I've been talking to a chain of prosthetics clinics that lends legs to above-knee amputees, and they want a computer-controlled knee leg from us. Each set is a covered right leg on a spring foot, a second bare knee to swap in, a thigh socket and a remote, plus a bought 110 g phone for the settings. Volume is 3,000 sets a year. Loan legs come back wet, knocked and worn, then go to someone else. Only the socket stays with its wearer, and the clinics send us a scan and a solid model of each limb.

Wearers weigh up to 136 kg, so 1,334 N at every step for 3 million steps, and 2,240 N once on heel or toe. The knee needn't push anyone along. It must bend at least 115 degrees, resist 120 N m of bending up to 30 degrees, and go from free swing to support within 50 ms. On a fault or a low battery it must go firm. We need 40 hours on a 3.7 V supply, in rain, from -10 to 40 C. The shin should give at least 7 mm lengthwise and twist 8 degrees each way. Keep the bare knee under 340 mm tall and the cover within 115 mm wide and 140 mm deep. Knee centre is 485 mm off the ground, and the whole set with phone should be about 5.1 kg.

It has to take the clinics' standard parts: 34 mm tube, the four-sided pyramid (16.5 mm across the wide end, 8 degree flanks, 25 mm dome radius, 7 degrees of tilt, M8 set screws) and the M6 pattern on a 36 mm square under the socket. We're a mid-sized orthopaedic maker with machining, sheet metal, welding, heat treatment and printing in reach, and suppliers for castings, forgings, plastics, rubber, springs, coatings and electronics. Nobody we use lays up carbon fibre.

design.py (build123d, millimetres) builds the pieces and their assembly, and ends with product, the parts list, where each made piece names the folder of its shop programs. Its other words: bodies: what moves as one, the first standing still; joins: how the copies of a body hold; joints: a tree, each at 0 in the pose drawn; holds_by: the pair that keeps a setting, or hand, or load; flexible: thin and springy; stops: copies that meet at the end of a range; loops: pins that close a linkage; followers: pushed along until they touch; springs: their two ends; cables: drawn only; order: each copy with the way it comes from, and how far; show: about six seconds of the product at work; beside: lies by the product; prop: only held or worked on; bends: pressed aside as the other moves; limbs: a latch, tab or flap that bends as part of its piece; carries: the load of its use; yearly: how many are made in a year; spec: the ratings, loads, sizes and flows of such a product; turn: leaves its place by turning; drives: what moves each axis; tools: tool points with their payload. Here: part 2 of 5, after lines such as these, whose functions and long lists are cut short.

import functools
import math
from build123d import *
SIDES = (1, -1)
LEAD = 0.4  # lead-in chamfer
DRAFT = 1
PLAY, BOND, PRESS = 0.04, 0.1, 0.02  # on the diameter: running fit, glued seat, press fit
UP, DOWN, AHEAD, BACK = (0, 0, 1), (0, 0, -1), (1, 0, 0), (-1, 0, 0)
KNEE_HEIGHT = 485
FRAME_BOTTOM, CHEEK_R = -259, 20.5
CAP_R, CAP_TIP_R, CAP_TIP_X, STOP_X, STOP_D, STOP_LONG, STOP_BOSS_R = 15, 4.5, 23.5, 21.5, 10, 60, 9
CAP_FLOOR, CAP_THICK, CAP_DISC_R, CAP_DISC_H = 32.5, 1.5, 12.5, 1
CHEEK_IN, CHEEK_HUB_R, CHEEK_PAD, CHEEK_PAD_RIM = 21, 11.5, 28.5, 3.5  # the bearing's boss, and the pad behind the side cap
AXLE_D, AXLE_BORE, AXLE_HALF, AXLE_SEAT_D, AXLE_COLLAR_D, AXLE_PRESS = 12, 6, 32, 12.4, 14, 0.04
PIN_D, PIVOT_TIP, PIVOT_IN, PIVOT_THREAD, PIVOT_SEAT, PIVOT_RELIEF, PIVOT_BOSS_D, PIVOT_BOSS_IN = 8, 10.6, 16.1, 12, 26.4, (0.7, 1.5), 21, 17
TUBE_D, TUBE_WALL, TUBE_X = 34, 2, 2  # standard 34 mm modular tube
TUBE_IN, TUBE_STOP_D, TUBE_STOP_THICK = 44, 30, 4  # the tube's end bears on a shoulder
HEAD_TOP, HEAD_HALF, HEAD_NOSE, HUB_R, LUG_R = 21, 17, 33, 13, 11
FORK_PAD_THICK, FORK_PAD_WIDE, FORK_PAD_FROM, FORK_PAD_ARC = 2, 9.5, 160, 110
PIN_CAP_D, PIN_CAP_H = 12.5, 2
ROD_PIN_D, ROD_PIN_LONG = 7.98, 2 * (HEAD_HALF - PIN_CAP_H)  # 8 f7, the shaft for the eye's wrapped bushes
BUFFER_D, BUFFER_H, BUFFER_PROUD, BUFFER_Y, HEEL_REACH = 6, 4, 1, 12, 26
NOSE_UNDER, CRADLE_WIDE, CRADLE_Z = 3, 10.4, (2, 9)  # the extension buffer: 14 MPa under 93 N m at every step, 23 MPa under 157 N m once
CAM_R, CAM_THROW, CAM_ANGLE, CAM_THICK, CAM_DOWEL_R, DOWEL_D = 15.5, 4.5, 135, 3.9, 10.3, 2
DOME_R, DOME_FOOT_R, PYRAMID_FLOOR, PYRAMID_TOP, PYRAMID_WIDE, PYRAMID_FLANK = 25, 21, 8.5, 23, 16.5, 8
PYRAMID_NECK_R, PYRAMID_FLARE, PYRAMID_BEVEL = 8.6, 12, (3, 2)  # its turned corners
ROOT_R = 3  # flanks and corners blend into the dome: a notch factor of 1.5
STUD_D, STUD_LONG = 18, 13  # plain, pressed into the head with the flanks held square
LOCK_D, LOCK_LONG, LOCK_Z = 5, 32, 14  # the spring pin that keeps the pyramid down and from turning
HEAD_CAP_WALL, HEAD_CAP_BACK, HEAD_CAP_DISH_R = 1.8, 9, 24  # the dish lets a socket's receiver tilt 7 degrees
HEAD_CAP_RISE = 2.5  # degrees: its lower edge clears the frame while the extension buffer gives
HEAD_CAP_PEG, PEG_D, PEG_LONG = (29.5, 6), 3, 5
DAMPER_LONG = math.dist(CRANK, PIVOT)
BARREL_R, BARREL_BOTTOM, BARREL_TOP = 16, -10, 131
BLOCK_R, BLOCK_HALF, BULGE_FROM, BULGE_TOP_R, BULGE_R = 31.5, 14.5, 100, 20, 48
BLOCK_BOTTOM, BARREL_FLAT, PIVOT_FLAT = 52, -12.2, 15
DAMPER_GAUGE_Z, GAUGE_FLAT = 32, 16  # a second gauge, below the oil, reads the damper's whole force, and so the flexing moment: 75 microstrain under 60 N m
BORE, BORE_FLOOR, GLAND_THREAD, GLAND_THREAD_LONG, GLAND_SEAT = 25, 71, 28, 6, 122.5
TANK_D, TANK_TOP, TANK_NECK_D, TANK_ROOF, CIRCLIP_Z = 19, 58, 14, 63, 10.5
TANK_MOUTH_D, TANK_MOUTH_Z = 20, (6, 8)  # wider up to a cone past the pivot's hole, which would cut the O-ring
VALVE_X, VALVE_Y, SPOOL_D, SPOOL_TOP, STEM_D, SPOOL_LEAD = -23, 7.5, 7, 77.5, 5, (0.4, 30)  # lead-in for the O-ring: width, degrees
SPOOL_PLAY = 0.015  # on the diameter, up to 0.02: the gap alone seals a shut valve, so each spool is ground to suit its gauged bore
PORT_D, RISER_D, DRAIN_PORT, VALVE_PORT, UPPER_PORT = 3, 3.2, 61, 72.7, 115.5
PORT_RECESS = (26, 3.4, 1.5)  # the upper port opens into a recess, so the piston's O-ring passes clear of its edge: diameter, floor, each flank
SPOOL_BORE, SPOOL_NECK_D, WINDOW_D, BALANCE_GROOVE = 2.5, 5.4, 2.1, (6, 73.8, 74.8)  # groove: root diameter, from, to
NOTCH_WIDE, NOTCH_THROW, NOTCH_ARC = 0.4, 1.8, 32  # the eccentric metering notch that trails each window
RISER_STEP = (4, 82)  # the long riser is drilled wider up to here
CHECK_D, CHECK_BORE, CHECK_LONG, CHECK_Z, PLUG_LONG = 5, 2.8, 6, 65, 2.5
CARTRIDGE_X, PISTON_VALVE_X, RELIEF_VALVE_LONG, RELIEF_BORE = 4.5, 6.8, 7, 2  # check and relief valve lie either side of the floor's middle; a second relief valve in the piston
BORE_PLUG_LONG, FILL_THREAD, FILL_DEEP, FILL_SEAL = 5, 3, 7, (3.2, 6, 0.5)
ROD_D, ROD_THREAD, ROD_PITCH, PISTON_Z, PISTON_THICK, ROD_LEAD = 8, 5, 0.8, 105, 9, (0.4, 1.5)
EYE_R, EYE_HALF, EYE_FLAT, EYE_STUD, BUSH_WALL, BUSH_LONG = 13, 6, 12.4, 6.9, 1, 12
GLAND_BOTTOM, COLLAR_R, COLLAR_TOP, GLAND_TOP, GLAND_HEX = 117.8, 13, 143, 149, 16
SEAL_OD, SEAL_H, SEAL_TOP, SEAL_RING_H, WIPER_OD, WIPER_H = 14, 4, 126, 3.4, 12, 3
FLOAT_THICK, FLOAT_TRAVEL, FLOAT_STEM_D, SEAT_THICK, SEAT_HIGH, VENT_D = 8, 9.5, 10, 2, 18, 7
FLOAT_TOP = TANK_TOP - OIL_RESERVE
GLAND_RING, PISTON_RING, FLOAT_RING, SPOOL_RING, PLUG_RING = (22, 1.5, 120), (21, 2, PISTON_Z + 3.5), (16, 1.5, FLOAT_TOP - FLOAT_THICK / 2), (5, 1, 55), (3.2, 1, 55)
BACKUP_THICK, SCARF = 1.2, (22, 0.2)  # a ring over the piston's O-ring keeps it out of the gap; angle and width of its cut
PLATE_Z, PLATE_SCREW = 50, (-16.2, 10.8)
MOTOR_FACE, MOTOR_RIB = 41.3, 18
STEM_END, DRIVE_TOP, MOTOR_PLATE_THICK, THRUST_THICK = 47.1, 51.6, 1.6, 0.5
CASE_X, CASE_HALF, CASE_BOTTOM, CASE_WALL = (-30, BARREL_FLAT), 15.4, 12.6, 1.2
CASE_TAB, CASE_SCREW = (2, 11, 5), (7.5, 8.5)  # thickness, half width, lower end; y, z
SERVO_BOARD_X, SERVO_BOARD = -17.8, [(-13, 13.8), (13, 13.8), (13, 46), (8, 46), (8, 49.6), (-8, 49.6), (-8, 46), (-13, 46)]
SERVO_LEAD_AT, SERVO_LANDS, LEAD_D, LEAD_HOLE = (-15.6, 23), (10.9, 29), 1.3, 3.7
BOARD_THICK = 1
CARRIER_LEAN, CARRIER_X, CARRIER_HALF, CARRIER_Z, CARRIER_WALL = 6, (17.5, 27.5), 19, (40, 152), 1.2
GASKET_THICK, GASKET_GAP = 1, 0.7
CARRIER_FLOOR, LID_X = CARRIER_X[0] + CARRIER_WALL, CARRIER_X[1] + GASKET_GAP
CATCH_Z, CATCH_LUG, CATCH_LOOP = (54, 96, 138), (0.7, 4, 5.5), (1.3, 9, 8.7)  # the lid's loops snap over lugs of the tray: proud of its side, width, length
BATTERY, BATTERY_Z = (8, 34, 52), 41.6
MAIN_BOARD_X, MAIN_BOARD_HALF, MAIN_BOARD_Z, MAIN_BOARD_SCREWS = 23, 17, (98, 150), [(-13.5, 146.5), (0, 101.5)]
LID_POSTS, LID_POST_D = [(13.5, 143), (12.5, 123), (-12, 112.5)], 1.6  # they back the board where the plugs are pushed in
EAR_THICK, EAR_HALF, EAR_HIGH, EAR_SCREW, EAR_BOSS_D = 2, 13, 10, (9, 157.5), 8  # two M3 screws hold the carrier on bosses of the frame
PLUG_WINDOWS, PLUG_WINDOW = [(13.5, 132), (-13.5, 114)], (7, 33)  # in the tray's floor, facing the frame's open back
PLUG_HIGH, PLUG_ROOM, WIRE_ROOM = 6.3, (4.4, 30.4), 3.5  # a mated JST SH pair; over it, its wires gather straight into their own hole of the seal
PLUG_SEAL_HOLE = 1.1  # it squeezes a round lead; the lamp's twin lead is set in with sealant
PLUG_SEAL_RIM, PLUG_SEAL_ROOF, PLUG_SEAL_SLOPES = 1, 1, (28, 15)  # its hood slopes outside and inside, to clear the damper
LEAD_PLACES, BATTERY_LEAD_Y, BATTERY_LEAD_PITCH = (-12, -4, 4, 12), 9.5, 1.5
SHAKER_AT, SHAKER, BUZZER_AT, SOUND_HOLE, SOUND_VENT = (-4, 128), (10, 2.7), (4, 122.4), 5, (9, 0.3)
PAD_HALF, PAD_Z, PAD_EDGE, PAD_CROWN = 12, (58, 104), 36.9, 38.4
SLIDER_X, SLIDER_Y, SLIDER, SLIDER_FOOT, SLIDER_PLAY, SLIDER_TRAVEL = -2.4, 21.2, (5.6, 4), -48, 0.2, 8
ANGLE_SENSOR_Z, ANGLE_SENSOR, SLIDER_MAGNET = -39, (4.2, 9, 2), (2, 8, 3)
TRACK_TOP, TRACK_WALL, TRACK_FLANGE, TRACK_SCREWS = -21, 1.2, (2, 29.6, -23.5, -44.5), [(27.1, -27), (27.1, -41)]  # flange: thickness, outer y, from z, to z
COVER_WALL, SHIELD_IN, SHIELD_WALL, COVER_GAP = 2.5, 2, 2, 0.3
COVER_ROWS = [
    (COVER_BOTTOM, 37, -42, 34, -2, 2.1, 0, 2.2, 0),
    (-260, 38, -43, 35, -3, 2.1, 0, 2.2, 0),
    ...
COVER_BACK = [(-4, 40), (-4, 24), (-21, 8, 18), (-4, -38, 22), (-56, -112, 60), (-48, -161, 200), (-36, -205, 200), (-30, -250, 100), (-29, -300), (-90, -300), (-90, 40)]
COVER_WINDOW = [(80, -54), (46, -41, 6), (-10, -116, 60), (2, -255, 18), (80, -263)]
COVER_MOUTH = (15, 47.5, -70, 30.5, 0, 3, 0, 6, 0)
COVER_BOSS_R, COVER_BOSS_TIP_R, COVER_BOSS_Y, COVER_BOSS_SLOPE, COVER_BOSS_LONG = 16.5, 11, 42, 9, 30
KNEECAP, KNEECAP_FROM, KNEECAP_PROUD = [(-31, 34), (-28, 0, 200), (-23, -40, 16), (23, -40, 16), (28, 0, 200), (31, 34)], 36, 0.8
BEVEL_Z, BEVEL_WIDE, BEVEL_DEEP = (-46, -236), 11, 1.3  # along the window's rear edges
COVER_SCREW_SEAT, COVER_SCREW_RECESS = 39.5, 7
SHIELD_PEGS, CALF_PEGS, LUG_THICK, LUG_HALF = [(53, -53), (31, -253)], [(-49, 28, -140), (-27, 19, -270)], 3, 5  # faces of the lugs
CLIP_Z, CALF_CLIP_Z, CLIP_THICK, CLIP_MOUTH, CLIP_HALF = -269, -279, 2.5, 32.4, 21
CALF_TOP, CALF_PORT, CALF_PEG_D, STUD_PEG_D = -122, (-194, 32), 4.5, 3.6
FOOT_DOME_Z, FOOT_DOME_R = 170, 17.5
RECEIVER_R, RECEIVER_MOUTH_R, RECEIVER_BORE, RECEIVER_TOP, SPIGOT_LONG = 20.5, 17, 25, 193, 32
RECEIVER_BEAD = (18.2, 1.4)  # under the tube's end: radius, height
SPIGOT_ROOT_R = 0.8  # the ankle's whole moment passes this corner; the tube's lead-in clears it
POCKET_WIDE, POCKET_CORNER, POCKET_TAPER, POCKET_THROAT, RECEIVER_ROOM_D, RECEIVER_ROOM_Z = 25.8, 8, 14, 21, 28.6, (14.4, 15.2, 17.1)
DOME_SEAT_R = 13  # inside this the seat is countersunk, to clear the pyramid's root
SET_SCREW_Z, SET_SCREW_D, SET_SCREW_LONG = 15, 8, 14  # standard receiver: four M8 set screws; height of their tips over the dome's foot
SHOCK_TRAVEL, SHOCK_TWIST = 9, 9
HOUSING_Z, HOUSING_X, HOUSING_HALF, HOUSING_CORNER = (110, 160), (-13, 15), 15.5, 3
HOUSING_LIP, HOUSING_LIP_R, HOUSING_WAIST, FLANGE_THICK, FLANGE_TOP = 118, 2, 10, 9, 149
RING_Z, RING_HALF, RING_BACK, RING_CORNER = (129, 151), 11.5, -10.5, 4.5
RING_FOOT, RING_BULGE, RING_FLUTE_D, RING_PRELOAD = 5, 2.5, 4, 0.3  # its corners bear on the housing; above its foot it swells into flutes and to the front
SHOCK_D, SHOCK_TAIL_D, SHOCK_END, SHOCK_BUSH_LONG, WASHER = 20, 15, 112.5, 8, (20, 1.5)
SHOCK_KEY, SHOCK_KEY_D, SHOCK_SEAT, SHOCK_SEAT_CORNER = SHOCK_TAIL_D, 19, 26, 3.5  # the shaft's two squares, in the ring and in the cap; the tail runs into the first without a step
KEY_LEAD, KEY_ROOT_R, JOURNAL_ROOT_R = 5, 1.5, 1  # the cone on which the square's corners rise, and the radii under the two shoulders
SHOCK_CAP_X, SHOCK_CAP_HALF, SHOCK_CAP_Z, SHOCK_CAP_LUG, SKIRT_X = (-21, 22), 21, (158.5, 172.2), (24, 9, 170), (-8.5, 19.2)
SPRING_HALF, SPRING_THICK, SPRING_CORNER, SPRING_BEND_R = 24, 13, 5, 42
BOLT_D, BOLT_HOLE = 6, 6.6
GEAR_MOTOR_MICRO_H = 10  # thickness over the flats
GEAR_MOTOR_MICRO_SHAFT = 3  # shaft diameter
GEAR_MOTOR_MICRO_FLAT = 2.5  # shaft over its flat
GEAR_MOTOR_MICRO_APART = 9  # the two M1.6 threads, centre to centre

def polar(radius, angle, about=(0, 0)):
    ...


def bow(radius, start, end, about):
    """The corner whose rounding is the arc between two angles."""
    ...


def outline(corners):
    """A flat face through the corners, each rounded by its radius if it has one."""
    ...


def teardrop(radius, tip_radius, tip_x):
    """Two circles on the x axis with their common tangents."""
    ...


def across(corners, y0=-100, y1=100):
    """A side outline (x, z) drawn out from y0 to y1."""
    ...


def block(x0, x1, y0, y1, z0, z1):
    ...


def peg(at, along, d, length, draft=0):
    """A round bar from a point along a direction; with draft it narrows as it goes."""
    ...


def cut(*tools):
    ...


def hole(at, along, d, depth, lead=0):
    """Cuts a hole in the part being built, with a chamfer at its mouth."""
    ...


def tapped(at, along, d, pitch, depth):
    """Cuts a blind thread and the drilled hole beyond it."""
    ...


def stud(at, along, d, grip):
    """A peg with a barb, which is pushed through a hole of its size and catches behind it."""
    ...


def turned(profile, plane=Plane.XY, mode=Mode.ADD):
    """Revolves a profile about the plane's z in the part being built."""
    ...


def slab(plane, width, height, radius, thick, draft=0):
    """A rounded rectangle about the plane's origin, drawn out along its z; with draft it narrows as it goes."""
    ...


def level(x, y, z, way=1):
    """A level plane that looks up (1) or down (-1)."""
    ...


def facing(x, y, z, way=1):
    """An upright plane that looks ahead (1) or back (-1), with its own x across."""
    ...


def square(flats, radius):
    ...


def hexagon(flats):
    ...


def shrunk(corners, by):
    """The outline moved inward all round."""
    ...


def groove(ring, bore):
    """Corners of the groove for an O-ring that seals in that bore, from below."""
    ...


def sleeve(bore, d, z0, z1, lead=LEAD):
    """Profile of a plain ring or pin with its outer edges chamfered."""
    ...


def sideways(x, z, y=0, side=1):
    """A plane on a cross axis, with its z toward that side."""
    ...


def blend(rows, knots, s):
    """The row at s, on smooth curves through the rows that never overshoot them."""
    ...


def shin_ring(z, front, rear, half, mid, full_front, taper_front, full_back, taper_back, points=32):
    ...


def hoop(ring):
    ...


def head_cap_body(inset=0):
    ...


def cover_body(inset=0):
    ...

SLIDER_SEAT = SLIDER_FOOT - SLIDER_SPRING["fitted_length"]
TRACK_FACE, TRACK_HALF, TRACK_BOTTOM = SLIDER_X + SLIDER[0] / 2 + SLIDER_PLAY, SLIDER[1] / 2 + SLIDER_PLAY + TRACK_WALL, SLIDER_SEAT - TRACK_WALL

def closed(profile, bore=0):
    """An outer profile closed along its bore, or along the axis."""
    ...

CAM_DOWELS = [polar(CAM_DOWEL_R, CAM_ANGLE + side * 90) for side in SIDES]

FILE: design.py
def dome_height(radius):
    return math.sqrt(DOME_R ** 2 - radius ** 2) - math.sqrt(DOME_R ** 2 - DOME_FOOT_R ** 2)


def flank_at(z):
    """Half the pyramid's width at that height over the dome's foot."""
    return PYRAMID_WIDE / 2 - (PYRAMID_TOP - z) * math.tan(math.radians(PYRAMID_FLANK))


DOME_CENTRE, ROOT_ANGLE = (0, dome_height(0) - DOME_R), math.degrees(math.acos((PYRAMID_NECK_R + ROOT_R) / (DOME_R + ROOT_R)))
ROOT_CENTRE, ROOT_ARC = polar(DOME_R + ROOT_R, ROOT_ANGLE, DOME_CENTRE), (180 + ROOT_ANGLE, 180 - PYRAMID_FLARE)
ROOT = bow(ROOT_R, *ROOT_ARC, ROOT_CENTRE)
PYRAMID_R = ROOT[0] + (PYRAMID_TOP - PYRAMID_BEVEL[1] - ROOT[1]) * math.tan(math.radians(PYRAMID_FLARE))
PYRAMID_HEAD = [(PYRAMID_R, PYRAMID_TOP - PYRAMID_BEVEL[1]), (PYRAMID_R - PYRAMID_BEVEL[0], PYRAMID_TOP)]
FLANK = [(DOME_FOOT_R, PYRAMID_FLOOR), (flank_at(PYRAMID_FLOOR), PYRAMID_FLOOR, ROOT_R), (flank_at(PYRAMID_TOP), PYRAMID_TOP)]


def pyramid_on_dome(z, rim, under):
    """Adds a dome with its foot at z, cut off at the radius rim and ending below at under, and the pyramid on it."""
    dome = bow(DOME_R, math.degrees(math.acos(rim / DOME_R)), ROOT_ANGLE, DOME_CENTRE)
    turned(closed([(rim, under - z), (rim, dome_height(rim)), dome, ROOT, *PYRAMID_HEAD]), level(0, 0, z))
    flank = across(FLANK + [(DOME_FOOT_R, PYRAMID_TOP)]).moved(Pos(0, 0, z))
    cut(*(flank.rotate(Axis.Z, 90 * k) for k in range(4)))


STUD = [(STUD_D / 2 - 0.6, -STUD_LONG), (STUD_D / 2 + PRESS, 1 - STUD_LONG), (STUD_D / 2 + PRESS, 0)]


def make_pyramid():
    with BuildPart() as pyramid:
        pyramid_on_dome(0, DOME_FOOT_R - 0.5, 0)
        turned(closed(STUD))
        hole((0, STUD_D, LOCK_Z - HEAD_TOP), (0, -1, 0), LOCK_D, 2 * STUD_D)
    return pyramid.part


# diameter, from, to: a raceway, the seat in the head, the collar that stops on the head, the other raceway
AXLE_STEPS = [(AXLE_D, -AXLE_HALF, -HEAD_HALF), (AXLE_SEAT_D, -HEAD_HALF, HEAD_HALF), (AXLE_COLLAR_D, HEAD_HALF, CHEEK_IN - 0.5), (AXLE_D, CHEEK_IN - 0.5, AXLE_HALF)]


def make_axle():
    steps = [(d / 2, z) for d, *ends in AXLE_STEPS for z in ends]
    ends = sleeve(AXLE_BORE, AXLE_D, -AXLE_HALF, AXLE_HALF, 0.6)
    with BuildPart() as axle:
        turned(ends[:3] + steps[1:-1] + ends[3:])
    return axle.part


def make_rod_pin():
    with BuildPart() as pin:
        turned(sleeve(0, ROD_PIN_D, 0, ROD_PIN_LONG))
    return pin.part


def make_cam_washer():  # thrust washer whose eccentric rim pushes the angle slider down
    with BuildPart() as cam:
        add(peg((*polar(CAM_THROW, CAM_ANGLE), 0), UP, 2 * CAM_R, CAM_THICK, 0.6))
        hole((0, 0, 0), UP, AXLE_COLLAR_D + 0.4, CAM_THICK)
        for at in CAM_DOWELS:
            hole((*at, 0), UP, DOWEL_D, CAM_THICK)
    return cam.part


def head_cap_room(inset=0):
    """The head cap as a solid, with a dish for the dome and a sloping back; with inset, what lies so far inside it."""
    dish = peg((0, 0, HEAD_TOP - 2), UP, 2 * (HEAD_CAP_DISH_R + 0.7 * inset), 14, -3)
    back = HEAD_CAP_BACK + 1.4 * inset
    return head_cap_body(inset) - dish - across([(back - 2, HEAD_TOP - 2), (back + 12, HEAD_TOP + 12), (-40, HEAD_TOP + 12), (-40, HEAD_TOP - 2)])


def under_head_cap(more=0):
    """All that lies below the cap's rising lower edge."""
    return block(-99, 99, -99, 99, -99, more).moved(Pos(0, 0, HEAD_TOP) * Rot(0, -HEAD_CAP_RISE, 0))


def make_head_cap():
    with BuildPart() as cap:
        add(head_cap_room())
        cut(head_cap_room(HEAD_CAP_WALL), under_head_cap())
        for side in SIDES:
            at = (HEAD_CAP_PEG[0], side * HEAD_CAP_PEG[1], HEAD_TOP - PEG_LONG)
            add(peg(at, UP, PEG_D - 0.15, PEG_LONG, -0.6))
            add(peg((*at[:2], HEAD_TOP), UP, PEG_D + 0.6, 9, -0.6))  # its shoulder stands on the head
    return cap.part


def make_pin_cap():
    r = PIN_CAP_D / 2 - BOND
    with BuildPart() as cap:
        turned(closed([(r, 0), (r, PIN_CAP_H, 0.6), (2, PIN_CAP_H + 0.4)]))
    return cap.part


def make_fork_pad():
    with BuildPart() as pad:
        with BuildSketch(Plane.XZ.rotated((0, 0, FORK_PAD_FROM))):
            with Locations((LUG_R + FORK_PAD_THICK / 2, 0)):
                Rectangle(FORK_PAD_THICK, FORK_PAD_WIDE)
        revolve(axis=Axis.Z, revolution_arc=FORK_PAD_ARC)
    return pad.part


def make_stop_buffer():
    with BuildPart() as buffer:
        with BuildSketch():
            Circle(BUFFER_D / 2)
        extrude(amount=BUFFER_H)
    return buffer.part


def cradle():
    """The extension buffer's section, about the stop pin."""
    half, (lip, back) = CRADLE_WIDE / 2, CRADLE_Z
    with BuildSketch() as section:
        add(outline([(-half, lip), (half, lip), (half, back, 0.5), (-half, back, 0.5)]))
        Circle(STOP_D / 2, mode=Mode.SUBTRACT)
    return section.sketch.face()


def make_extension_buffer():  # 55 Shore D
    section = cradle()
    with BuildPart() as buffer:
        extrude(section, HEAD_HALF, both=True)
    return buffer.part


# ---------------------------------------------------------------- damper
# Each chamber drains through its own rotary valve into the tank, and refills from the tank through its own check valve.
# The lever shortens toward the dead centre, so each has a relief valve too: the lower chamber into the tank, the upper through the piston.

BLOCK_CORNER = (-math.sqrt(BLOCK_R ** 2 - BLOCK_HALF ** 2), BLOCK_HALF)


def radial_port(y, z, mouth_r, end_r):
    way = Vector(VALVE_X, y, 0).normalized()
    return way * mouth_r + Vector(0, 0, z), -way, mouth_r - end_r


# Plugged drillings: seat of the plug, direction, depth
DRILLINGS = [
    radial_port(VALVE_Y, VALVE_PORT, BLOCK_R - 0.2, 11.5),  # lower chamber to the flexion valve
    (Vector(VALVE_X, -BLOCK_HALF, VALVE_PORT), Vector(0, 1, 0), BLOCK_HALF),  # riser to the extension valve
    radial_port(VALVE_Y, DRAIN_PORT, BLOCK_R - 0.2, 4),  # flexion valve to the tank
    (Vector(VALVE_X, -BLOCK_HALF, DRAIN_PORT), Vector(0, 1, 0), BLOCK_HALF),  # extension valve to the room under the riser's check valve
    radial_port(0, DRAIN_PORT, BLOCK_R - 0.2, 4),  # on to the tank
    radial_port(0, UPPER_PORT, 28.4, 11.5),  # upper chamber to the riser
]
VALVE_TURNS = [math.degrees(math.atan2(inward.Y, inward.X)) for _, inward, _ in DRILLINGS[:2]]  # an open spool's windows lie along its drilling
TANK = [(TANK_MOUTH_D / 2 + LEAD, BARREL_BOTTOM), (TANK_MOUTH_D / 2, BARREL_BOTTOM + LEAD), (TANK_MOUTH_D / 2, TANK_MOUTH_Z[0]), (TANK_D / 2, TANK_MOUTH_Z[1]), (TANK_D / 2, TANK_TOP)]
RISER_TOP = UPPER_PORT + RISER_D / 2
PORT_GROOVE = [(d / 2, UPPER_PORT + side * (PORT_RECESS[1] / 2 + flank)) for side in SIDES for d, flank in [(BORE, PORT_RECESS[2]), (PORT_RECESS[0], 0)][::side]]
DAMPER_GAUGE = sideways(0, DAMPER_GAUGE_Z, PIVOT_FLAT, -1)


def cylinder_section():
    with BuildSketch() as section:
        Circle(BLOCK_R)
        Rectangle(BLOCK_R, 2 * BLOCK_HALF, align=(Align.MAX, Align.CENTER), mode=Mode.INTERSECT)
        fillet([v for v in section.vertices() if abs(v.X - BLOCK_CORNER[0]) < 0.01], 4)
        Circle(BARREL_R)
    return section.sketch.face()


def cartridge_seat(at, along, depth):
    """Cuts the reamed hole for a pressed-in valve, which stops on the drill's point."""
    hole(at, along, CHECK_D, depth)
    cut(peg(Vector(at) + Vector(along) * depth, along, CHECK_D - 0.2, 1, 59))


def make_cylinder():
    section = cylinder_section()
    with BuildPart() as cylinder:
        extrude(Plane.XY.offset(BARREL_BOTTOM) * section, BARREL_TOP - BARREL_BOTTOM)
        with BuildSketch(Plane.XZ):  # the valve block's rounded shoulder
            with BuildLine():
                shoulder = RadiusArc((BULGE_TOP_R, BARREL_TOP), (BLOCK_R + 0.1, BULGE_FROM), BULGE_R, mode=Mode.PRIVATE)
                Spline([shoulder @ (k / 8) for k in range(9)])
                Polyline((BLOCK_R + 0.1, BULGE_FROM), (BLOCK_R + 5, BARREL_TOP), (BULGE_TOP_R, BARREL_TOP))
            make_face()
        revolve(axis=Axis.Z, mode=Mode.SUBTRACT)
        cut(block(-40, BARREL_FLAT, -20, 20, BARREL_BOTTOM, BLOCK_BOTTOM))  # room for the servo unit
        top, bottom = (0, 0, BARREL_TOP), (0, 0, BARREL_BOTTOM)
        hole(top, DOWN, GLAND_THREAD, GLAND_THREAD_LONG + 0.8)
        hole(top, DOWN, GLAND_THREAD - 1, BARREL_TOP - GLAND_SEAT)
        hole((0, 0, GLAND_SEAT), DOWN, BORE, GLAND_SEAT - BORE_FLOOR, LEAD)
        turned(closed(PORT_GROOVE), mode=Mode.SUBTRACT)
        turned(closed(TANK), mode=Mode.SUBTRACT)
        hole(bottom, UP, TANK_NECK_D, TANK_ROOF - BARREL_BOTTOM)
        hole((0, 0, CIRCLIP_Z), UP, TANK_D + 1, 1.1)  # DIN 472 groove
        cut(slab(DAMPER_GAUGE, 2 * BARREL_R, GAUGE_FLAT, 0, 5))
        for side in SIDES:
            hole((side * CARTRIDGE_X, 0, TANK_ROOF), UP, PORT_D, BORE_FLOOR - TANK_ROOF)
            cartridge_seat((side * CARTRIDGE_X, 0, BORE_FLOOR), DOWN, CHECK_LONG)
            cut(block(-20, 20, side * PIVOT_FLAT, side * 20, BARREL_BOTTOM, -BARREL_BOTTOM + 2))
            hole((0, side * PIVOT_FLAT, 0), (0, -side, 0), PIN_D + 2 * BUSH_WALL, PIVOT_FLAT, LEAD)
            hole((VALVE_X, side * VALVE_Y, BLOCK_BOTTOM), UP, SPOOL_D, SPOOL_TOP + 0.2 - BLOCK_BOTTOM)
            hole((VALVE_X, side * VALVE_Y, BLOCK_BOTTOM), UP, SPOOL_D - 0.2, SPOOL_TOP + 1 - BLOCK_BOTTOM)
            cut(peg((VALVE_X, side * VALVE_Y, BLOCK_BOTTOM), UP, SPOOL_D + 2 * SPOOL_LEAD[0], 2, SPOOL_LEAD[1]))
            tapped((PLATE_SCREW[0], side * PLATE_SCREW[1], BLOCK_BOTTOM), UP, 2.5, 0.45, 7)
            tapped((BARREL_FLAT, side * CASE_SCREW[0], CASE_SCREW[1]), AHEAD, 2, 0.4, 3.6)
        cartridge_seat((VALVE_X, 0, BLOCK_BOTTOM), UP, CHECK_Z + CHECK_LONG - BLOCK_BOTTOM)
        cut(peg((VALVE_X, 0, BLOCK_BOTTOM), UP, CHECK_D + 2 * SPOOL_LEAD[0], 2, SPOOL_LEAD[1]))
        (wide, step), r = RISER_STEP, RISER_D / 2
        turned([(0, CHECK_Z), (wide / 2, CHECK_Z), (wide / 2, step), (r, step + 0.2), (r, RISER_TOP), (0, RISER_TOP + 0.9)], level(VALVE_X, 0, 0), Mode.SUBTRACT)
        for seat, way, depth in DRILLINGS:
            hole(seat - way * 2, way, PORT_D, depth + 2)
    return cylinder.part


GLAND_LAND = BARREL_TOP - GLAND_THREAD_LONG
GLAND = [((BORE - PLAY) / 2 - LEAD, GLAND_BOTTOM), ((BORE - PLAY) / 2, GLAND_BOTTOM + LEAD), ((BORE - PLAY) / 2, GLAND_SEAT), (GLAND_THREAD / 2 - 0.7, GLAND_SEAT), (GLAND_THREAD / 2 - 0.7, GLAND_LAND),
         (GLAND_THREAD / 2, GLAND_LAND + 0.7), (GLAND_THREAD / 2, BARREL_TOP - 1), (COLLAR_R, BARREL_TOP), (COLLAR_R - 1, COLLAR_TOP - 1), (COLLAR_R - 2, COLLAR_TOP), (GLAND_HEX / 2 + 1.5, COLLAR_TOP),
         (GLAND_HEX / 2 + 1.5, GLAND_TOP - 1), (GLAND_HEX / 2 - 0.3, GLAND_TOP)]
GUIDE_Z = GLAND_TOP - WIPER_H - BUSH_LONG - 1


def make_gland():
    with BuildPart() as gland:
        turned(closed(GLAND, ROD_D + 0.3))
        turned(groove(GLAND_RING, BORE), mode=Mode.SUBTRACT)
        with BuildSketch(Plane.XY.offset(COLLAR_TOP)):
            Circle(COLLAR_R)
            add(outline(hexagon(GLAND_HEX)), mode=Mode.SUBTRACT)
        extrude(amount=GLAND_TOP - COLLAR_TOP, mode=Mode.SUBTRACT)
        hole((0, 0, GLAND_BOTTOM), UP, SEAL_OD, SEAL_TOP - GLAND_BOTTOM, LEAD)
        hole((0, 0, GLAND_TOP), DOWN, ROD_D + 2 * BUSH_WALL, GLAND_TOP - GUIDE_Z)
        hole((0, 0, GLAND_TOP), DOWN, WIPER_OD, WIPER_H, LEAD)
    return gland.part


def make_seal_retainer():  # keeps the rod seal in its open groove
    with BuildPart() as ring:
        turned(sleeve(ROD_D + 1, SEAL_OD + 2 * PRESS, 0, SEAL_RING_H))
    return ring.part

PISTON_GROOVE = [(r, z + BACKUP_THICK * (z > PISTON_RING[2])) for r, z in groove(PISTON_RING, BORE)]


def make_piston():
    with BuildPart() as piston:
        turned(sleeve(ROD_THREAD, BORE - 2 * PLAY, PISTON_Z, PISTON_Z + PISTON_THICK))
        turned(PISTON_GROOVE, mode=Mode.SUBTRACT)
        cartridge_seat((PISTON_VALVE_X, 0, PISTON_Z), UP, RELIEF_VALVE_LONG)
        hole((PISTON_VALVE_X, 0, PISTON_Z), UP, RELIEF_BORE, PISTON_THICK)
    return piston.part


PLUG_R = (CHECK_D - PLAY) / 2
BORE_PLUG = [(PLUG_R + SPOOL_LEAD[0], BLOCK_BOTTOM), (PLUG_R, BLOCK_BOTTOM + SPOOL_LEAD[0] / math.tan(math.radians(SPOOL_LEAD[1]))), (PLUG_R, BLOCK_BOTTOM + BORE_PLUG_LONG - LEAD), (PLUG_R - LEAD, BLOCK_BOTTOM + BORE_PLUG_LONG)]


def make_bore_plug():  # slides in between the spools' bores without straining them; the tank's pressure holds it on the valve plate with 30 N at most
    with BuildPart() as plug:
        turned(closed(BORE_PLUG))
        turned(groove(PLUG_RING, CHECK_D), mode=Mode.SUBTRACT)
    return plug.part


ROD_Z = (PISTON_Z + PISTON_THICK, DAMPER_LONG - EYE_FLAT)
ROD_STUDS = (PISTON_THICK - 0.5, EYE_STUD)
RELIEF = (0.55, 1.2)  # depth and width behind a thread
ROD_R = (ROD_D - PLAY) / 2
ROD = [(ROD_R - 0.3, ROD_Z[0]), (ROD_R, ROD_Z[0] + 0.3), (ROD_R, ROD_Z[1] - ROD_LEAD[1]), (ROD_R - ROD_LEAD[0], ROD_Z[1])]  # the seals go on over the 15 degree cone at its top


def make_piston_rod():
    with BuildPart() as rod:
        turned(closed(ROD))
        for z, way, long in zip(ROD_Z, (-1, 1), ROD_STUDS):
            r = ROD_THREAD / 2
            turned(closed([(r - RELIEF[0], 0), (r - RELIEF[0], RELIEF[1]), (r, RELIEF[1]), (r, long - RELIEF[0]), (r - RELIEF[0], long)]), level(0, 0, z, way))
    return rod.part


def make_rod_eye():
    with BuildPart() as eye:
        turned(sleeve(PIN_D + 2 * BUSH_WALL, 2 * EYE_R, -EYE_HALF, EYE_HALF, 1))
        for side in SIDES:
            hole((0, 0, side * EYE_HALF), (0, 0, -side), PIN_D + 2 * BUSH_WALL, 1, LEAD)
        cut(block(-EYE_R, EYE_R, -EYE_FLAT, -2 * EYE_R, -EYE_R, EYE_R))
        hole((0, -EYE_FLAT, 0), (0, 1, 0), ROD_THREAD, EYE_FLAT)
    return eye.part


FLOAT_R, FLOAT_UNDER = TANK_D / 2 - PLAY, FLOAT_TOP - FLOAT_THICK
SEAT_Z = CIRCLIP_Z + 1
FLOAT_END = SEAT_Z + SEAT_HIGH + FLOAT_TRAVEL
FLOAT = [(FLOAT_STEM_D / 2 - LEAD, FLOAT_END), (FLOAT_STEM_D / 2, FLOAT_END + LEAD), (FLOAT_STEM_D / 2, FLOAT_UNDER), (FLOAT_R, FLOAT_UNDER), (FLOAT_R, FLOAT_TOP - LEAD), (FLOAT_R - LEAD, FLOAT_TOP)]
SEAT = [(FLOAT_R, SEAT_Z), (FLOAT_R, SEAT_Z + SEAT_THICK - LEAD), (FLOAT_R - LEAD, SEAT_Z + SEAT_THICK), (FLOAT_STEM_D / 2, SEAT_Z + SEAT_THICK), (FLOAT_STEM_D / 2, SEAT_Z + SEAT_HIGH - LEAD), (FLOAT_STEM_D / 2 - LEAD, SEAT_Z + SEAT_HIGH)]


# The damper is filled upside down, under vacuum, through the open tank. A hollow rod in the fill screw's thread sets the compensator to its depth,
# while air and spare oil leave through it. The screw shuts it, and only then does the spring go in.
def make_compensator():  # takes up the rod's volume
    with BuildPart() as piston:
        turned(closed(FLOAT))
        turned(groove(FLOAT_RING, TANK_D), mode=Mode.SUBTRACT)
        hole((0, 0, FLOAT_END), UP, FILL_THREAD, FILL_DEEP)
        hole((0, 0, FLOAT_END), UP, FILL_THREAD - 0.5, FLOAT_TOP - FLOAT_END)
    return piston.part


def make_spring_seat():
    with BuildPart() as seat:
        turned(closed(SEAT, VENT_D))
    return seat.part


SPOOL_R = (SPOOL_D - SPOOL_PLAY) / 2
SPOOL = [(STEM_D / 2 - 0.2, STEM_END), (STEM_D / 2, STEM_END + 0.2), (STEM_D / 2, BLOCK_BOTTOM + THRUST_THICK), (SPOOL_R, BLOCK_BOTTOM + THRUST_THICK), (SPOOL_R, SPOOL_TOP - LEAD), (SPOOL_R - LEAD, SPOOL_TOP)]
WINDOW_Z = VALVE_PORT - (PORT_D - WINDOW_D) / 2
SPOOL_GROOVES = [(SPOOL_NECK_D, DRAIN_PORT - PORT_D / 2, DRAIN_PORT + PORT_D / 2), BALANCE_GROOVE]
NOTCH_CENTRE, NOTCH_R = polar(NOTCH_THROW, -NOTCH_ARC - 90), math.hypot(SPOOL_R, NOTCH_THROW)
DRIVE_PILOT = (0, (GEAR_MOTOR_MICRO_FLAT - GEAR_MOTOR_MICRO_SHAFT) / 2, STEM_END)
MOTOR_SCREW_Y = GEAR_MOTOR_MICRO_APART / 2


def drive_socket():
    """The closed D that takes the motor's shaft."""
    d = GEAR_MOTOR_MICRO_SHAFT + PLAY / 2
    with BuildSketch() as socket:
        Circle(d / 2)
        with Locations((0, GEAR_MOTOR_MICRO_FLAT - GEAR_MOTOR_MICRO_SHAFT)):
            Rectangle(2 * d, d, mode=Mode.INTERSECT)
    return socket.sketch.face()


# The spool is pressure-balanced. Its groove takes the chamber's pressure round to the far end of the drilling, so that it stands on two opposite windows;
# its bore, its upper end and its O-ring see only the tank's 8 to 15 bar, which cost 0.02 N m at any load.
def make_valve_spool():  # open as drawn
    socket = drive_socket()
    with BuildPart() as spool:
        turned(closed(SPOOL))
        turned(groove(SPOOL_RING, SPOOL_D), mode=Mode.SUBTRACT)
        for root, z0, z1 in SPOOL_GROOVES:
            turned(closed([(SPOOL_D, z0), (SPOOL_D, z1)], root), mode=Mode.SUBTRACT)
        hole((0, 0, SPOOL_TOP), DOWN, SPOOL_BORE, SPOOL_TOP - DRAIN_PORT)
        for z, d in ((WINDOW_Z, WINDOW_D), (DRAIN_PORT, SPOOL_BORE + 0.2)):
            hole((-SPOOL_D, 0, z), AHEAD, d, 2 * SPOOL_D)
        for turn in (0, 180):
            with BuildSketch(Plane.XY.offset(WINDOW_Z).rotated((0, 0, turn))):
                add(outline([(0, 0), polar(SPOOL_D, -90), polar(SPOOL_D, 0)]))
                with Locations(NOTCH_CENTRE):
                    Circle(NOTCH_R, mode=Mode.SUBTRACT)
            extrude(amount=NOTCH_WIDE / 2, both=True, mode=Mode.SUBTRACT)
        extrude(Plane.XY.offset(STEM_END) * socket, DRIVE_TOP - STEM_END, dir=UP, mode=Mode.SUBTRACT)
        hole(DRIVE_PILOT, UP, GEAR_MOTOR_MICRO_FLAT, DRIVE_TOP + 1 - STEM_END)  # room for the broach's chips
    return spool.part


VALVE_PLATE = [(CASE_X[0], -CASE_HALF, 2), (CASE_X[1] - 0.2, -CASE_HALF, 2), (CASE_X[1] - 0.2, CASE_HALF, 2), (CASE_X[0], CASE_HALF, 2)]
VALVE_PLATE_HOLES = [(x, side * y, d) for x, y, d in ((VALVE_X, VALVE_Y, STEM_D + 0.5), (*PLATE_SCREW, 2.9)) for side in SIDES]


def make_valve_plate():  # keeps the spools in against the oil
    with BuildPart() as plate:
        extrude(Plane.XY.offset(PLATE_Z) * outline(VALVE_PLATE), BLOCK_BOTTOM - PLATE_Z)
        for x, y, d in VALVE_PLATE_HOLES:
            hole((x, y, PLATE_Z), UP, d, 5)
    return plate.part


CASE_MOUTH, CASE_DEEP = level(sum(CASE_X) / 2, 0, PLATE_Z, -1), CASE_X[1] - CASE_X[0]


def make_servo_case():
    thick, half, end = CASE_TAB
    with BuildPart() as case:
        add(slab(CASE_MOUTH, CASE_DEEP, 2 * CASE_HALF, 2, PLATE_Z - CASE_BOTTOM, 0.55))
        cut(slab(CASE_MOUTH, CASE_DEEP - 2 * CASE_WALL, 2 * (CASE_HALF - CASE_WALL), 0.8, PLATE_Z - CASE_BOTTOM - CASE_WALL, 0.55))
        add(slab(level(BARREL_FLAT - 0.4 - thick / 2, 0, CASE_BOTTOM, -1), thick, 2 * half, 0, CASE_BOTTOM - end, 0.55))
        for side in SIDES:
            at = (BARREL_FLAT, side * CASE_SCREW[0], CASE_SCREW[1])
            add(peg(at, BACK, 5, thick + 0.8))
            hole(at, BACK, 2.4, 5)
            add(slab(level(VALVE_X - GEAR_MOTOR_MICRO_H / 2 - 0.7, side * VALVE_Y, CASE_BOTTOM + CASE_WALL), 1.3, 1.6, 0, MOTOR_RIB, 0.55))  # a motor's can is glued to it
        hole((SERVO_LEAD_AT[0], CASE_HALF, SERVO_LEAD_AT[1]), (0, -1, 0), LEAD_HOLE, 3)
    return case.part


def make_motor_plate():  # both motors are screwed to it, and it sets the servo board's distance from the magnets
    with BuildPart() as plate:
        add(slab(level(sum(CASE_X) / 2, 0, MOTOR_FACE), CASE_DEEP - 2 * CASE_WALL - 0.5, 2 * (CASE_HALF - CASE_WALL) - 0.5, 0.8, MOTOR_PLATE_THICK, DRAFT))
        cut(block(SERVO_BOARD_X, 0, -CASE_HALF, CASE_HALF, 0, PLATE_Z))
        for side in SIDES:
            for off, d in ((0, 4.2), (MOTOR_SCREW_Y, 1.8), (-MOTOR_SCREW_Y, 1.8)):
                hole((VALVE_X, side * VALVE_Y + off, MOTOR_FACE), UP, d, MOTOR_PLATE_THICK)
    return plate.part


def make_servo_board():
    with BuildPart() as board:
        extrude(outline(SERVO_BOARD), BOARD_THICK)
    return board.part


# ---------------------------------------------------------------- electronics

CARRIER_MOUTH, CARRIER_LONG = facing(CARRIER_X[1], 0, sum(CARRIER_Z) / 2, -1), CARRIER_Z[1] - CARRIER_Z[0]
LID_UNDER, CATCHES = facing(LID_X, 0, sum(CARRIER_Z) / 2, -1), [(side, z) for z in CATCH_Z for side in SIDES]
MAIN_BOARD = [(u * MAIN_BOARD_HALF, z, 1.5) for u, z in ((-1, MAIN_BOARD_Z[0]), (1, MAIN_BOARD_Z[0]), (1, MAIN_BOARD_Z[1]), (-1, MAIN_BOARD_Z[1]))]


def make_carrier():
    deep, rail = CARRIER_X[1] - CARRIER_X[0], MAIN_BOARD_X - CARRIER_FLOOR
    with BuildPart() as tray:
        add(slab(CARRIER_MOUTH, 2 * CARRIER_HALF, CARRIER_LONG, 2.4, deep, DRAFT))
        cut(slab(CARRIER_MOUTH, 2 * (CARRIER_HALF - CARRIER_WALL), CARRIER_LONG - 2 * CARRIER_WALL, 1.2, deep - CARRIER_WALL, DRAFT))
        add(slab(facing(CARRIER_X[1], 0, CARRIER_Z[1] + EAR_HIGH / 2 - 0.4, -1), 2 * EAR_HALF, EAR_HIGH + 0.8, 0, EAR_THICK, DRAFT))
        for side in SIDES:
            hole((CARRIER_X[1], side * EAR_SCREW[0], EAR_SCREW[1]), BACK, 3.4, EAR_THICK)
        add(slab(facing(CARRIER_FLOOR, 0, BATTERY_Z + BATTERY[2] + 0.8), 2 * CARRIER_HALF - 1, CARRIER_WALL, 0, rail, 0.6))  # end of the cell's bay
        for y, z in MAIN_BOARD_SCREWS:
            add(peg((CARRIER_FLOOR, y, z), AHEAD, 6, rail, DRAFT))
            hole((MAIN_BOARD_X, y, z), BACK, 3, rail + 0.2)
        for y, z in PLUG_WINDOWS:
            cut(slab(facing(CARRIER_X[0], y, z), *PLUG_WINDOW, 2, CARRIER_WALL))
        for side, z in CATCHES:
            add(slab(facing(CARRIER_X[1], side * CARRIER_HALF, z, -1), 2 * CATCH_LUG[0], CATCH_LUG[1], 0, CATCH_LUG[2], DRAFT))
    return tray.part


def lid_windows():
    """The eyes of the lid's loops, which the mould reaches through the lid's ears, outside the gasket."""
    deep = CARRIER_WALL + GASKET_GAP + CATCH_LUG[2] + 0.02
    return [slab(facing(LID_X + CARRIER_WALL, side * (CARRIER_HALF + 1.5), z, -1), 3, CATCH_LUG[1] + 0.6, 0, deep, 0.55) for side, z in CATCHES]


def make_carrier_lid():
    inside, lip, (proud, wide, long) = 2 * CARRIER_WALL + 0.2, GASKET_GAP + 0.7, CATCH_LOOP
    with BuildPart() as lid:
        add(slab(LID_UNDER.reverse(), 2 * CARRIER_HALF, CARRIER_LONG, 2.4, CARRIER_WALL, DRAFT))
        add(slab(LID_UNDER, 2 * CARRIER_HALF - inside, CARRIER_LONG - inside, 1.2, lip))  # locates tray and gasket, and keeps the cell down
        cut(slab(LID_UNDER, 2 * CARRIER_HALF - inside - 2, CARRIER_LONG - inside - 2, 0.5, lip))
        for side, z in CATCHES:
            add(slab(facing(LID_X, side * CARRIER_HALF, z), 2 * proud, wide, 0, CARRIER_WALL, DRAFT))
            add(slab(facing(LID_X, side * (CARRIER_HALF + proud - CARRIER_WALL / 2), z, -1), CARRIER_WALL, wide, 0, long, 0.55))
            cut(slab(facing(LID_X - long, side * CARRIER_HALF, z), 2 * CATCH_LUG[0], 2 * wide, 0, 1.1, 30))  # lead-in
        cut(*lid_windows())
        for y, z in LID_POSTS:
            add(peg((LID_X, y, z), BACK, LID_POST_D, LID_X - MAIN_BOARD_X - BOARD_THICK, DRAFT))
        hole((LID_X, *BUZZER_AT), AHEAD, SOUND_HOLE, CARRIER_WALL)
    return lid.part


def make_lid_gasket():  # 20 Shore A, drawn as thick as it is when free
    with BuildPart() as gasket:
        with BuildSketch():
            RectangleRounded(2 * CARRIER_HALF, CARRIER_LONG, 2.4)
            RectangleRounded(2 * (CARRIER_HALF - CARRIER_WALL), CARRIER_LONG - 2 * CARRIER_WALL, 1.2, mode=Mode.SUBTRACT)
        extrude(amount=GASKET_THICK)
        fillet(gasket.edges().group_by(Axis.Z)[-1], 0.55)  # a bead, which the lid's catches can squeeze
    return gasket.part


PLUG_TOP = PLUG_HIGH - MAIN_BOARD_X + CARRIER_X[0]
PLUG_SEAL_H = PLUG_TOP + WIRE_ROOM + PLUG_SEAL_ROOF


def plug_room():
    return slab(level(0, 0, PLUG_TOP, -1), *PLUG_ROOM, 1.2, PLUG_HIGH) + slab(level(0, 0, PLUG_TOP), *PLUG_ROOM, 1.2, WIRE_ROOM, PLUG_SEAL_SLOPES[1])


def make_plug_seal():  # shuts a window over its four plugs; the slits by which the leads are laid in are undrawn
    wide, long = PLUG_WINDOW
    with BuildPart() as seal:
        add(slab(level(0, 0, 0), wide + 2 * PLUG_SEAL_RIM, long + 2 * PLUG_SEAL_RIM, 3.5, PLUG_SEAL_H, PLUG_SEAL_SLOPES[0]))
        add(slab(level(0, 0, 0, -1), wide + 0.7, long + 0.7, 2.35, 2 * CARRIER_WALL))
        cut(plug_room())
        for y in LEAD_PLACES:
            hole((0, y, 0), UP, PLUG_SEAL_HOLE, PLUG_SEAL_H)
    return seal.part


def make_main_board():
    with BuildPart() as board:
        with BuildSketch():
            add(outline(MAIN_BOARD))
            with Locations(*MAIN_BOARD_SCREWS):
                Circle(1.2, mode=Mode.SUBTRACT)
        extrude(amount=BOARD_THICK)
    return board.part


SLIDER_TOP, SLIDER_BACK = polar(CAM_THROW, CAM_ANGLE)[1] - CAM_R, SLIDER_X - SLIDER[0] / 2
ANGLE_SENSOR_SEAT = facing(SLIDER_BACK - SLIDER_PLAY - TRACK_WALL + 0.3, SLIDER_Y, ANGLE_SENSOR_Z, -1)
MAGNET_SEAT = facing(SLIDER_BACK, SLIDER_Y, ANGLE_SENSOR_Z)


def make_angle_slider():  # 0.056 mm a degree at extension
    with BuildPart() as slider:
        add(slab(level(SLIDER_X, SLIDER_Y, SLIDER_FOOT), *SLIDER, 0.6, SLIDER_TOP - SLIDER_FOOT))
        add(peg((SLIDER_X, SLIDER_Y, SLIDER_FOOT), DOWN, 3, SLIDER_TRAVEL, DRAFT))  # spring pilot
        cut(slab(MAGNET_SEAT, SLIDER_MAGNET[0] - 0.1, SLIDER_MAGNET[1] - 0.1, 0.15, SLIDER_MAGNET[2]))
    return slider.part


def slider_channel():
    return slab(facing(TRACK_FACE, SLIDER_Y, (TRACK_TOP + 2 + SLIDER_SEAT) / 2, -1), SLIDER[1] + 2 * SLIDER_PLAY, TRACK_TOP + 2 - SLIDER_SEAT, 0, SLIDER[0] + 2 * SLIDER_PLAY, 0.55)


def make_slider_guide():  # a channel, shut by the milled land in the frame
    thick, edge, top, end = TRACK_FLANGE
    with BuildPart() as guide:
        add(slab(facing(TRACK_FACE, SLIDER_Y, (TRACK_TOP + TRACK_BOTTOM) / 2, -1), 2 * TRACK_HALF, TRACK_TOP - TRACK_BOTTOM, 0, SLIDER[0] + 2 * SLIDER_PLAY + TRACK_WALL, 0.55))
        add(slab(facing(TRACK_FACE, (SLIDER_Y + edge) / 2, (top + end) / 2, -1), edge - SLIDER_Y, top - end, 1.5, thick, 0.55))
        cut(slider_channel(), slab(ANGLE_SENSOR_SEAT, ANGLE_SENSOR[0] + 2 * BOND, ANGLE_SENSOR[1] + 2 * BOND, 0.5, 1))
        for y, z in TRACK_SCREWS:
            hole((TRACK_FACE, y, z), BACK, 2.7, thick)
    return guide.part


def make_padding():
    back = LID_X + CARRIER_WALL
    with BuildPart() as pad:
        with BuildSketch(Plane.XY.offset(PAD_Z[0])):
            with BuildLine():
                Polyline((PAD_EDGE, -PAD_HALF), (back, -PAD_HALF - 0.5), (back, PAD_HALF + 0.5), (PAD_EDGE, PAD_HALF))
                ThreePointArc((PAD_EDGE, PAD_HALF), (PAD_CROWN, 0), (PAD_EDGE, -PAD_HALF))
            make_face()
        extrude(amount=PAD_Z[1] - PAD_Z[0])
        add(slab(facing(back, 0, sum(PAD_Z) / 2), 4 * PAD_HALF, PAD_Z[1] - PAD_Z[0], 0, 12, 3), mode=Mode.INTERSECT)
    return pad.part


# ---------------------------------------------------------------- cover


def tube_clip(z, way):
    """A rib that reaches from the front (1) or the back (-1) and snaps over the tube."""
    tip = math.sqrt(TUBE_D ** 2 - CLIP_MOUTH ** 2) / 2
    half = [(60, CLIP_HALF), (-tip - 4, CLIP_HALF - 1), (-tip - 4, CLIP_MOUTH / 2 + 1.5), (-tip, CLIP_MOUTH / 2), (0, CLIP_MOUTH / 2 - 2)]
    corners = [(TUBE_X + way * x, y) for x, y in half] + [(TUBE_X + way * x, -y) for x, y in half[::-1]]
    wedge = across([(TUBE_X + way * x, z + up * (CLIP_THICK / 2 + (x - 20) / 100)) for x, up in ((61, 1), (-20, 1), (-20, -1), (61, -1))])
    return (Solid.extrude(Plane.XY.offset(z - 5) * outline(corners), (0, 0, 10)) & wedge) - peg((TUBE_X, 0, z - 5), UP, TUBE_D, 10)


def window_bevel(count=24):
    """What is taken off the cover's left side to lead it down to the shield; it runs out at both ends."""
    window, sections = across(COVER_WINDOW), []
    for k in range(count + 1):
        z, share = BEVEL_Z[0] + (BEVEL_Z[1] - BEVEL_Z[0]) * k / count, 1 - 1.3 * (2 * k / count - 1) ** 6
        x = min(p.X for p, _ in window.find_intersection_points(Axis((0, 0, z), AHEAD)))
        (edge, out), (crest, _) = (max(cover_body().find_intersection_points(Axis((x - back, 0, z), (0, 1, 0))), key=lambda hit: hit[0].Y) for back in (0, BEVEL_WIDE))
        out = Vector(out.X, out.Y).normalized()
        low, high = edge - out * BEVEL_DEEP * share, crest + out * (1 - share) / 2
        ends = [low + (high - low) * t for t in (-0.2, 1.3)]
        sections.append(Wire.make_polygon(ends + [p + out * 4 for p in ends[::-1]]))
    return Solid.make_loft(sections)


def cover_outside():
    """The cover before it is hollowed."""
    kneecap, bevel = cover_body(-KNEECAP_PROUD) & Solid.extrude(facing(KNEECAP_FROM, 0, 0) * outline(KNEECAP), (40, 0, 0)), window_bevel()
    with BuildPart() as cover:
        add(cover_body())
        add(kneecap)
        cut(bevel, bevel.mirror(Plane.XZ))
        for side in SIDES:
            face = Plane((0, side * COVER_BOSS_Y, 0), x_dir=(*polar(1, -side * COVER_BOSS_SLOPE), 0), z_dir=(*polar(1, side * (90 - COVER_BOSS_SLOPE)), 0))
            with BuildPart() as boss:
                extrude(face * teardrop(COVER_BOSS_R, COVER_BOSS_TIP_R, COVER_BOSS_LONG), -8)
                fillet(boss.faces().sort_by(Axis(face.origin, face.z_dir))[-1].edges(), 2)
            hole((0, side * COVER_SCREW_SEAT, 0), (0, side, 0), COVER_SCREW_RECESS, 10)
            hole((0, side * COVER_SCREW_SEAT, 0), (0, -side, 0), 3.2, 8)
        cut(across(COVER_BACK))
        extrude(Face(hoop(shin_ring(*COVER_MOUTH))), 20, dir=UP, mode=Mode.SUBTRACT)
    return cover.part


def cover_fittings():
    """Lugs for the shield and the calf closure, spacers on the knee axis and the tube clip."""
    found = [tube_clip(CLIP_Z, 1)]
    for (x, z), root in zip(SHIELD_PEGS, (-38.8, CLIP_Z - 1)):
        way = math.copysign(1, root - z)
        lug = across([(x, z - way * 5), (x, root - way * 3), (x + 5, root - way * 3), (x + 5, root), (x - LUG_THICK, root), (x - LUG_THICK, z - way * 5)], -LUG_HALF, LUG_HALF)
        found.append(lug - peg((x, 0, z), BACK, STUD_PEG_D, LUG_THICK))
    for side in SIDES:
        for x, y, z in CALF_PEGS:
            found.append(block(x, x + LUG_THICK, side * (y - 5), side * 50, z - LUG_HALF, z + LUG_HALF) - peg((x, side * y, z), AHEAD, CALF_PEG_D, LUG_THICK))
        found.append(peg((0, side * (CAP_FLOOR + CAP_THICK + CAP_DISC_H), 0), (0, side, 0), 9, 4))
    return found


def cover_window():
    return across(COVER_WINDOW).cut(*cover_fittings()[1:3])


def cover_room():
    return cover_body(COVER_WALL).cut(*cover_fittings())


def make_cover():
    outside, room, window = cover_outside(), cover_room(), cover_window()
    with BuildPart() as cover:
        add(outside)
        cut(room, window)
    return cover.part


def make_shield():
    with BuildPart() as shield:
        add(cover_body(SHIELD_IN))
        add(across(shrunk(COVER_WINDOW, COVER_GAP)), mode=Mode.INTERSECT)
        cut(cover_body(SHIELD_IN + SHIELD_WALL))
        for x, z in SHIELD_PEGS:
            wall = blend(COVER_ROWS, [row[0] for row in COVER_ROWS], z)[1] - SHIELD_IN - SHIELD_WALL / 2
            add(peg((x, 0, z), AHEAD, STUD_PEG_D + 1, wall - x, -DRAFT))
            add(stud((x, 0, z), BACK, STUD_PEG_D, LUG_THICK + 0.2))
    return shield.part


def make_calf_closure():  # buttoned to the cover above and below, so that their two clips enclose the tube
    with BuildPart() as calf:
        add(cover_body())
        add(across(shrunk(COVER_BACK, COVER_GAP)) & block(-100, 0, -99, 99, -299, CALF_TOP), mode=Mode.INTERSECT)
        cut(cover_body(COVER_WALL))
        add(tube_clip(CALF_CLIP_Z, -1) & cover_body(SHIELD_IN))
        hole((0, 0, CALF_PORT[0]), BACK, CALF_PORT[1], 80)  # way to the charging socket
        for side in SIDES:
            for x, y, z in CALF_PEGS:
                add(peg((x, side * y, z), BACK, CALF_PEG_D + 1, 12, -DRAFT) & cover_body(SHIELD_IN))
                add(stud((x, side * y, z), AHEAD, CALF_PEG_D, LUG_THICK + 0.2))
    return calf.part


# ---------------------------------------------------------------- tube and shock unit

TUBE_LONG = KNEE_HEIGHT + FRAME_BOTTOM + TUBE_IN - RECEIVER_TOP
RECEIVER_Z = FOOT_DOME_Z + dome_height(RECEIVER_MOUTH_R)
# tips of the four set screws, over a receiver's mouth, looking outward
SET_SCREWS = [Rot(0, 0, 90 * k) * Pos(flank_at(SET_SCREW_Z), 0, SET_SCREW_Z - dome_height(RECEIVER_MOUTH_R)) * Rot(0, 90 + PYRAMID_FLANK, 0) for k in range(4)]
RECEIVER_HIGH, SPIGOT_R = RECEIVER_TOP - RECEIVER_Z, (TUBE_D - 2 * TUBE_WALL - BOND) / 2
DOME_SEAT_Z = dome_height(DOME_SEAT_R) - dome_height(RECEIVER_MOUTH_R)
THROAT = [(DOME_SEAT_R, DOME_SEAT_Z), (POCKET_THROAT / 2, DOME_SEAT_Z + DOME_SEAT_R - POCKET_THROAT / 2)]
RECEIVER_ROOM = [(RECEIVER_BORE / 2, RECEIVER_ROOM_Z[0]), *[(RECEIVER_ROOM_D / 2, z) for z in RECEIVER_ROOM_Z[:2]], (RECEIVER_BORE / 2, RECEIVER_ROOM_Z[2])]
RECEIVER = [(RECEIVER_R - 2, 0), (RECEIVER_R, 6), (RECEIVER_R, 13), (RECEIVER_R - 1, RECEIVER_HIGH - RECEIVER_BEAD[1]), (RECEIVER_BEAD[0], RECEIVER_HIGH - RECEIVER_BEAD[1]),
            (RECEIVER_BEAD[0], RECEIVER_HIGH - LEAD), (RECEIVER_BEAD[0] - LEAD, RECEIVER_HIGH), (SPIGOT_R, RECEIVER_HIGH, SPIGOT_ROOT_R), (SPIGOT_R, RECEIVER_HIGH + SPIGOT_LONG - 0.8), (SPIGOT_R - 0.8, RECEIVER_HIGH + SPIGOT_LONG)]


def make_tube():
    with BuildPart() as tube:
        turned(sleeve(TUBE_D - 2 * TUBE_WALL, TUBE_D, 0, TUBE_LONG))
        hole((0, 0, 0), UP, TUBE_D - 2 * TUBE_WALL, 1, SPIGOT_ROOT_R)
    return tube.part


def receiver_mouth():
    """Cuts the bore, the pyramid's pocket, the seat for the dome and the four set screw holes."""
    turned(closed([(DOME_SEAT_R + DOME_SEAT_Z, 0), THROAT[1], (POCKET_THROAT / 2, RECEIVER_ROOM_Z[0]), *RECEIVER_ROOM[1:], (RECEIVER_BORE / 2, 60)]), mode=Mode.SUBTRACT)
    extrude(level(0, 0, RECEIVER_ROOM_Z[1], -1) * outline(square(POCKET_WIDE, POCKET_CORNER)), RECEIVER_ROOM_Z[1], taper=POCKET_TAPER, mode=Mode.SUBTRACT)
    cut(Solid.make_sphere(DOME_R, Plane((0, 0, -math.sqrt(DOME_R ** 2 - RECEIVER_MOUTH_R ** 2)))))
    for screw in map(Plane, SET_SCREWS):
        hole(screw.origin, screw.z_dir, SET_SCREW_D, 16)


def make_receiver():
    with BuildPart() as receiver:
        turned(closed(RECEIVER))
        receiver_mouth()
    return receiver.part

SHOCK_UNDER, SHOCK_KEY_Z, SHOCK_SHOULDER = HOUSING_Z[1] + SHOCK_TRAVEL, RING_Z[0] + SHOCK_TRAVEL, RING_Z[1] - RING_PRELOAD
TAIL_R, JOURNAL_R, SHOCK_SEAT_Z = (SHOCK_TAIL_D - PLAY) / 2, (SHOCK_D - PLAY) / 2, SHOCK_UNDER + JOURNAL_ROOT_R
SHOCK_SHAFT = [(TAIL_R - LEAD, SHOCK_END), (TAIL_R, SHOCK_END + LEAD), (TAIL_R, SHOCK_KEY_Z), (SHOCK_KEY_D / 2, SHOCK_KEY_Z + KEY_LEAD), (JOURNAL_R, SHOCK_SHOULDER - KEY_ROOT_R - LEAD),
               (JOURNAL_R, SHOCK_SEAT_Z, JOURNAL_ROOT_R), (JOURNAL_R + JOURNAL_ROOT_R, SHOCK_SEAT_Z)]


def make_shock_shaft():
    flat = across([(SHOCK_D, SHOCK_KEY_Z), (SHOCK_KEY / 2, SHOCK_KEY_Z), (SHOCK_KEY / 2, SHOCK_SHOULDER, KEY_ROOT_R), (SHOCK_D, SHOCK_SHOULDER)])
    with BuildPart() as shaft:
        pyramid_on_dome(FOOT_DOME_Z, FOOT_DOME_R, SHOCK_CAP_Z[1])
        extrude(Plane.XY.offset(SHOCK_SEAT_Z) * outline(square(SHOCK_SEAT - BOND / 2, SHOCK_SEAT_CORNER)), SHOCK_CAP_Z[1] - SHOCK_SEAT_Z)  # 190 MPa on the cap under 50 N m
        turned(closed(SHOCK_SHAFT + [(JOURNAL_R, SHOCK_CAP_Z[1])]))
        cut(*(flat.rotate(Axis.Z, 90 * k) for k in range(4)))  # the square that twists the ring
        tapped((0, 0, SHOCK_END), UP, BOLT_D, 1, 10)
    return shaft.part


FLANGE_X = HOUSING_X[0] + FLANGE_THICK
HOUSING_SECTION = [(x, side * y, r) for side in SIDES for x, y, r in [(HOUSING_X[1], HOUSING_HALF, HOUSING_CORNER), (FLANGE_X, HOUSING_HALF, 0.5), (FLANGE_X, SPRING_HALF, 1), (HOUSING_X[0], SPRING_HALF, 1)][::side]]
FRONT_SLOPE = math.degrees(math.atan2(HOUSING_X[1] - HOUSING_WAIST, HOUSING_Z[1] - HOUSING_LIP))
FRONT = Plane(Pos(HOUSING_WAIST, 0, HOUSING_LIP) * Rot(0, FRONT_SLOPE, 0) * facing(0, 0, 0).location)
RING_SEAT = facing(RING_BACK, 0, sum(RING_Z) / 2)
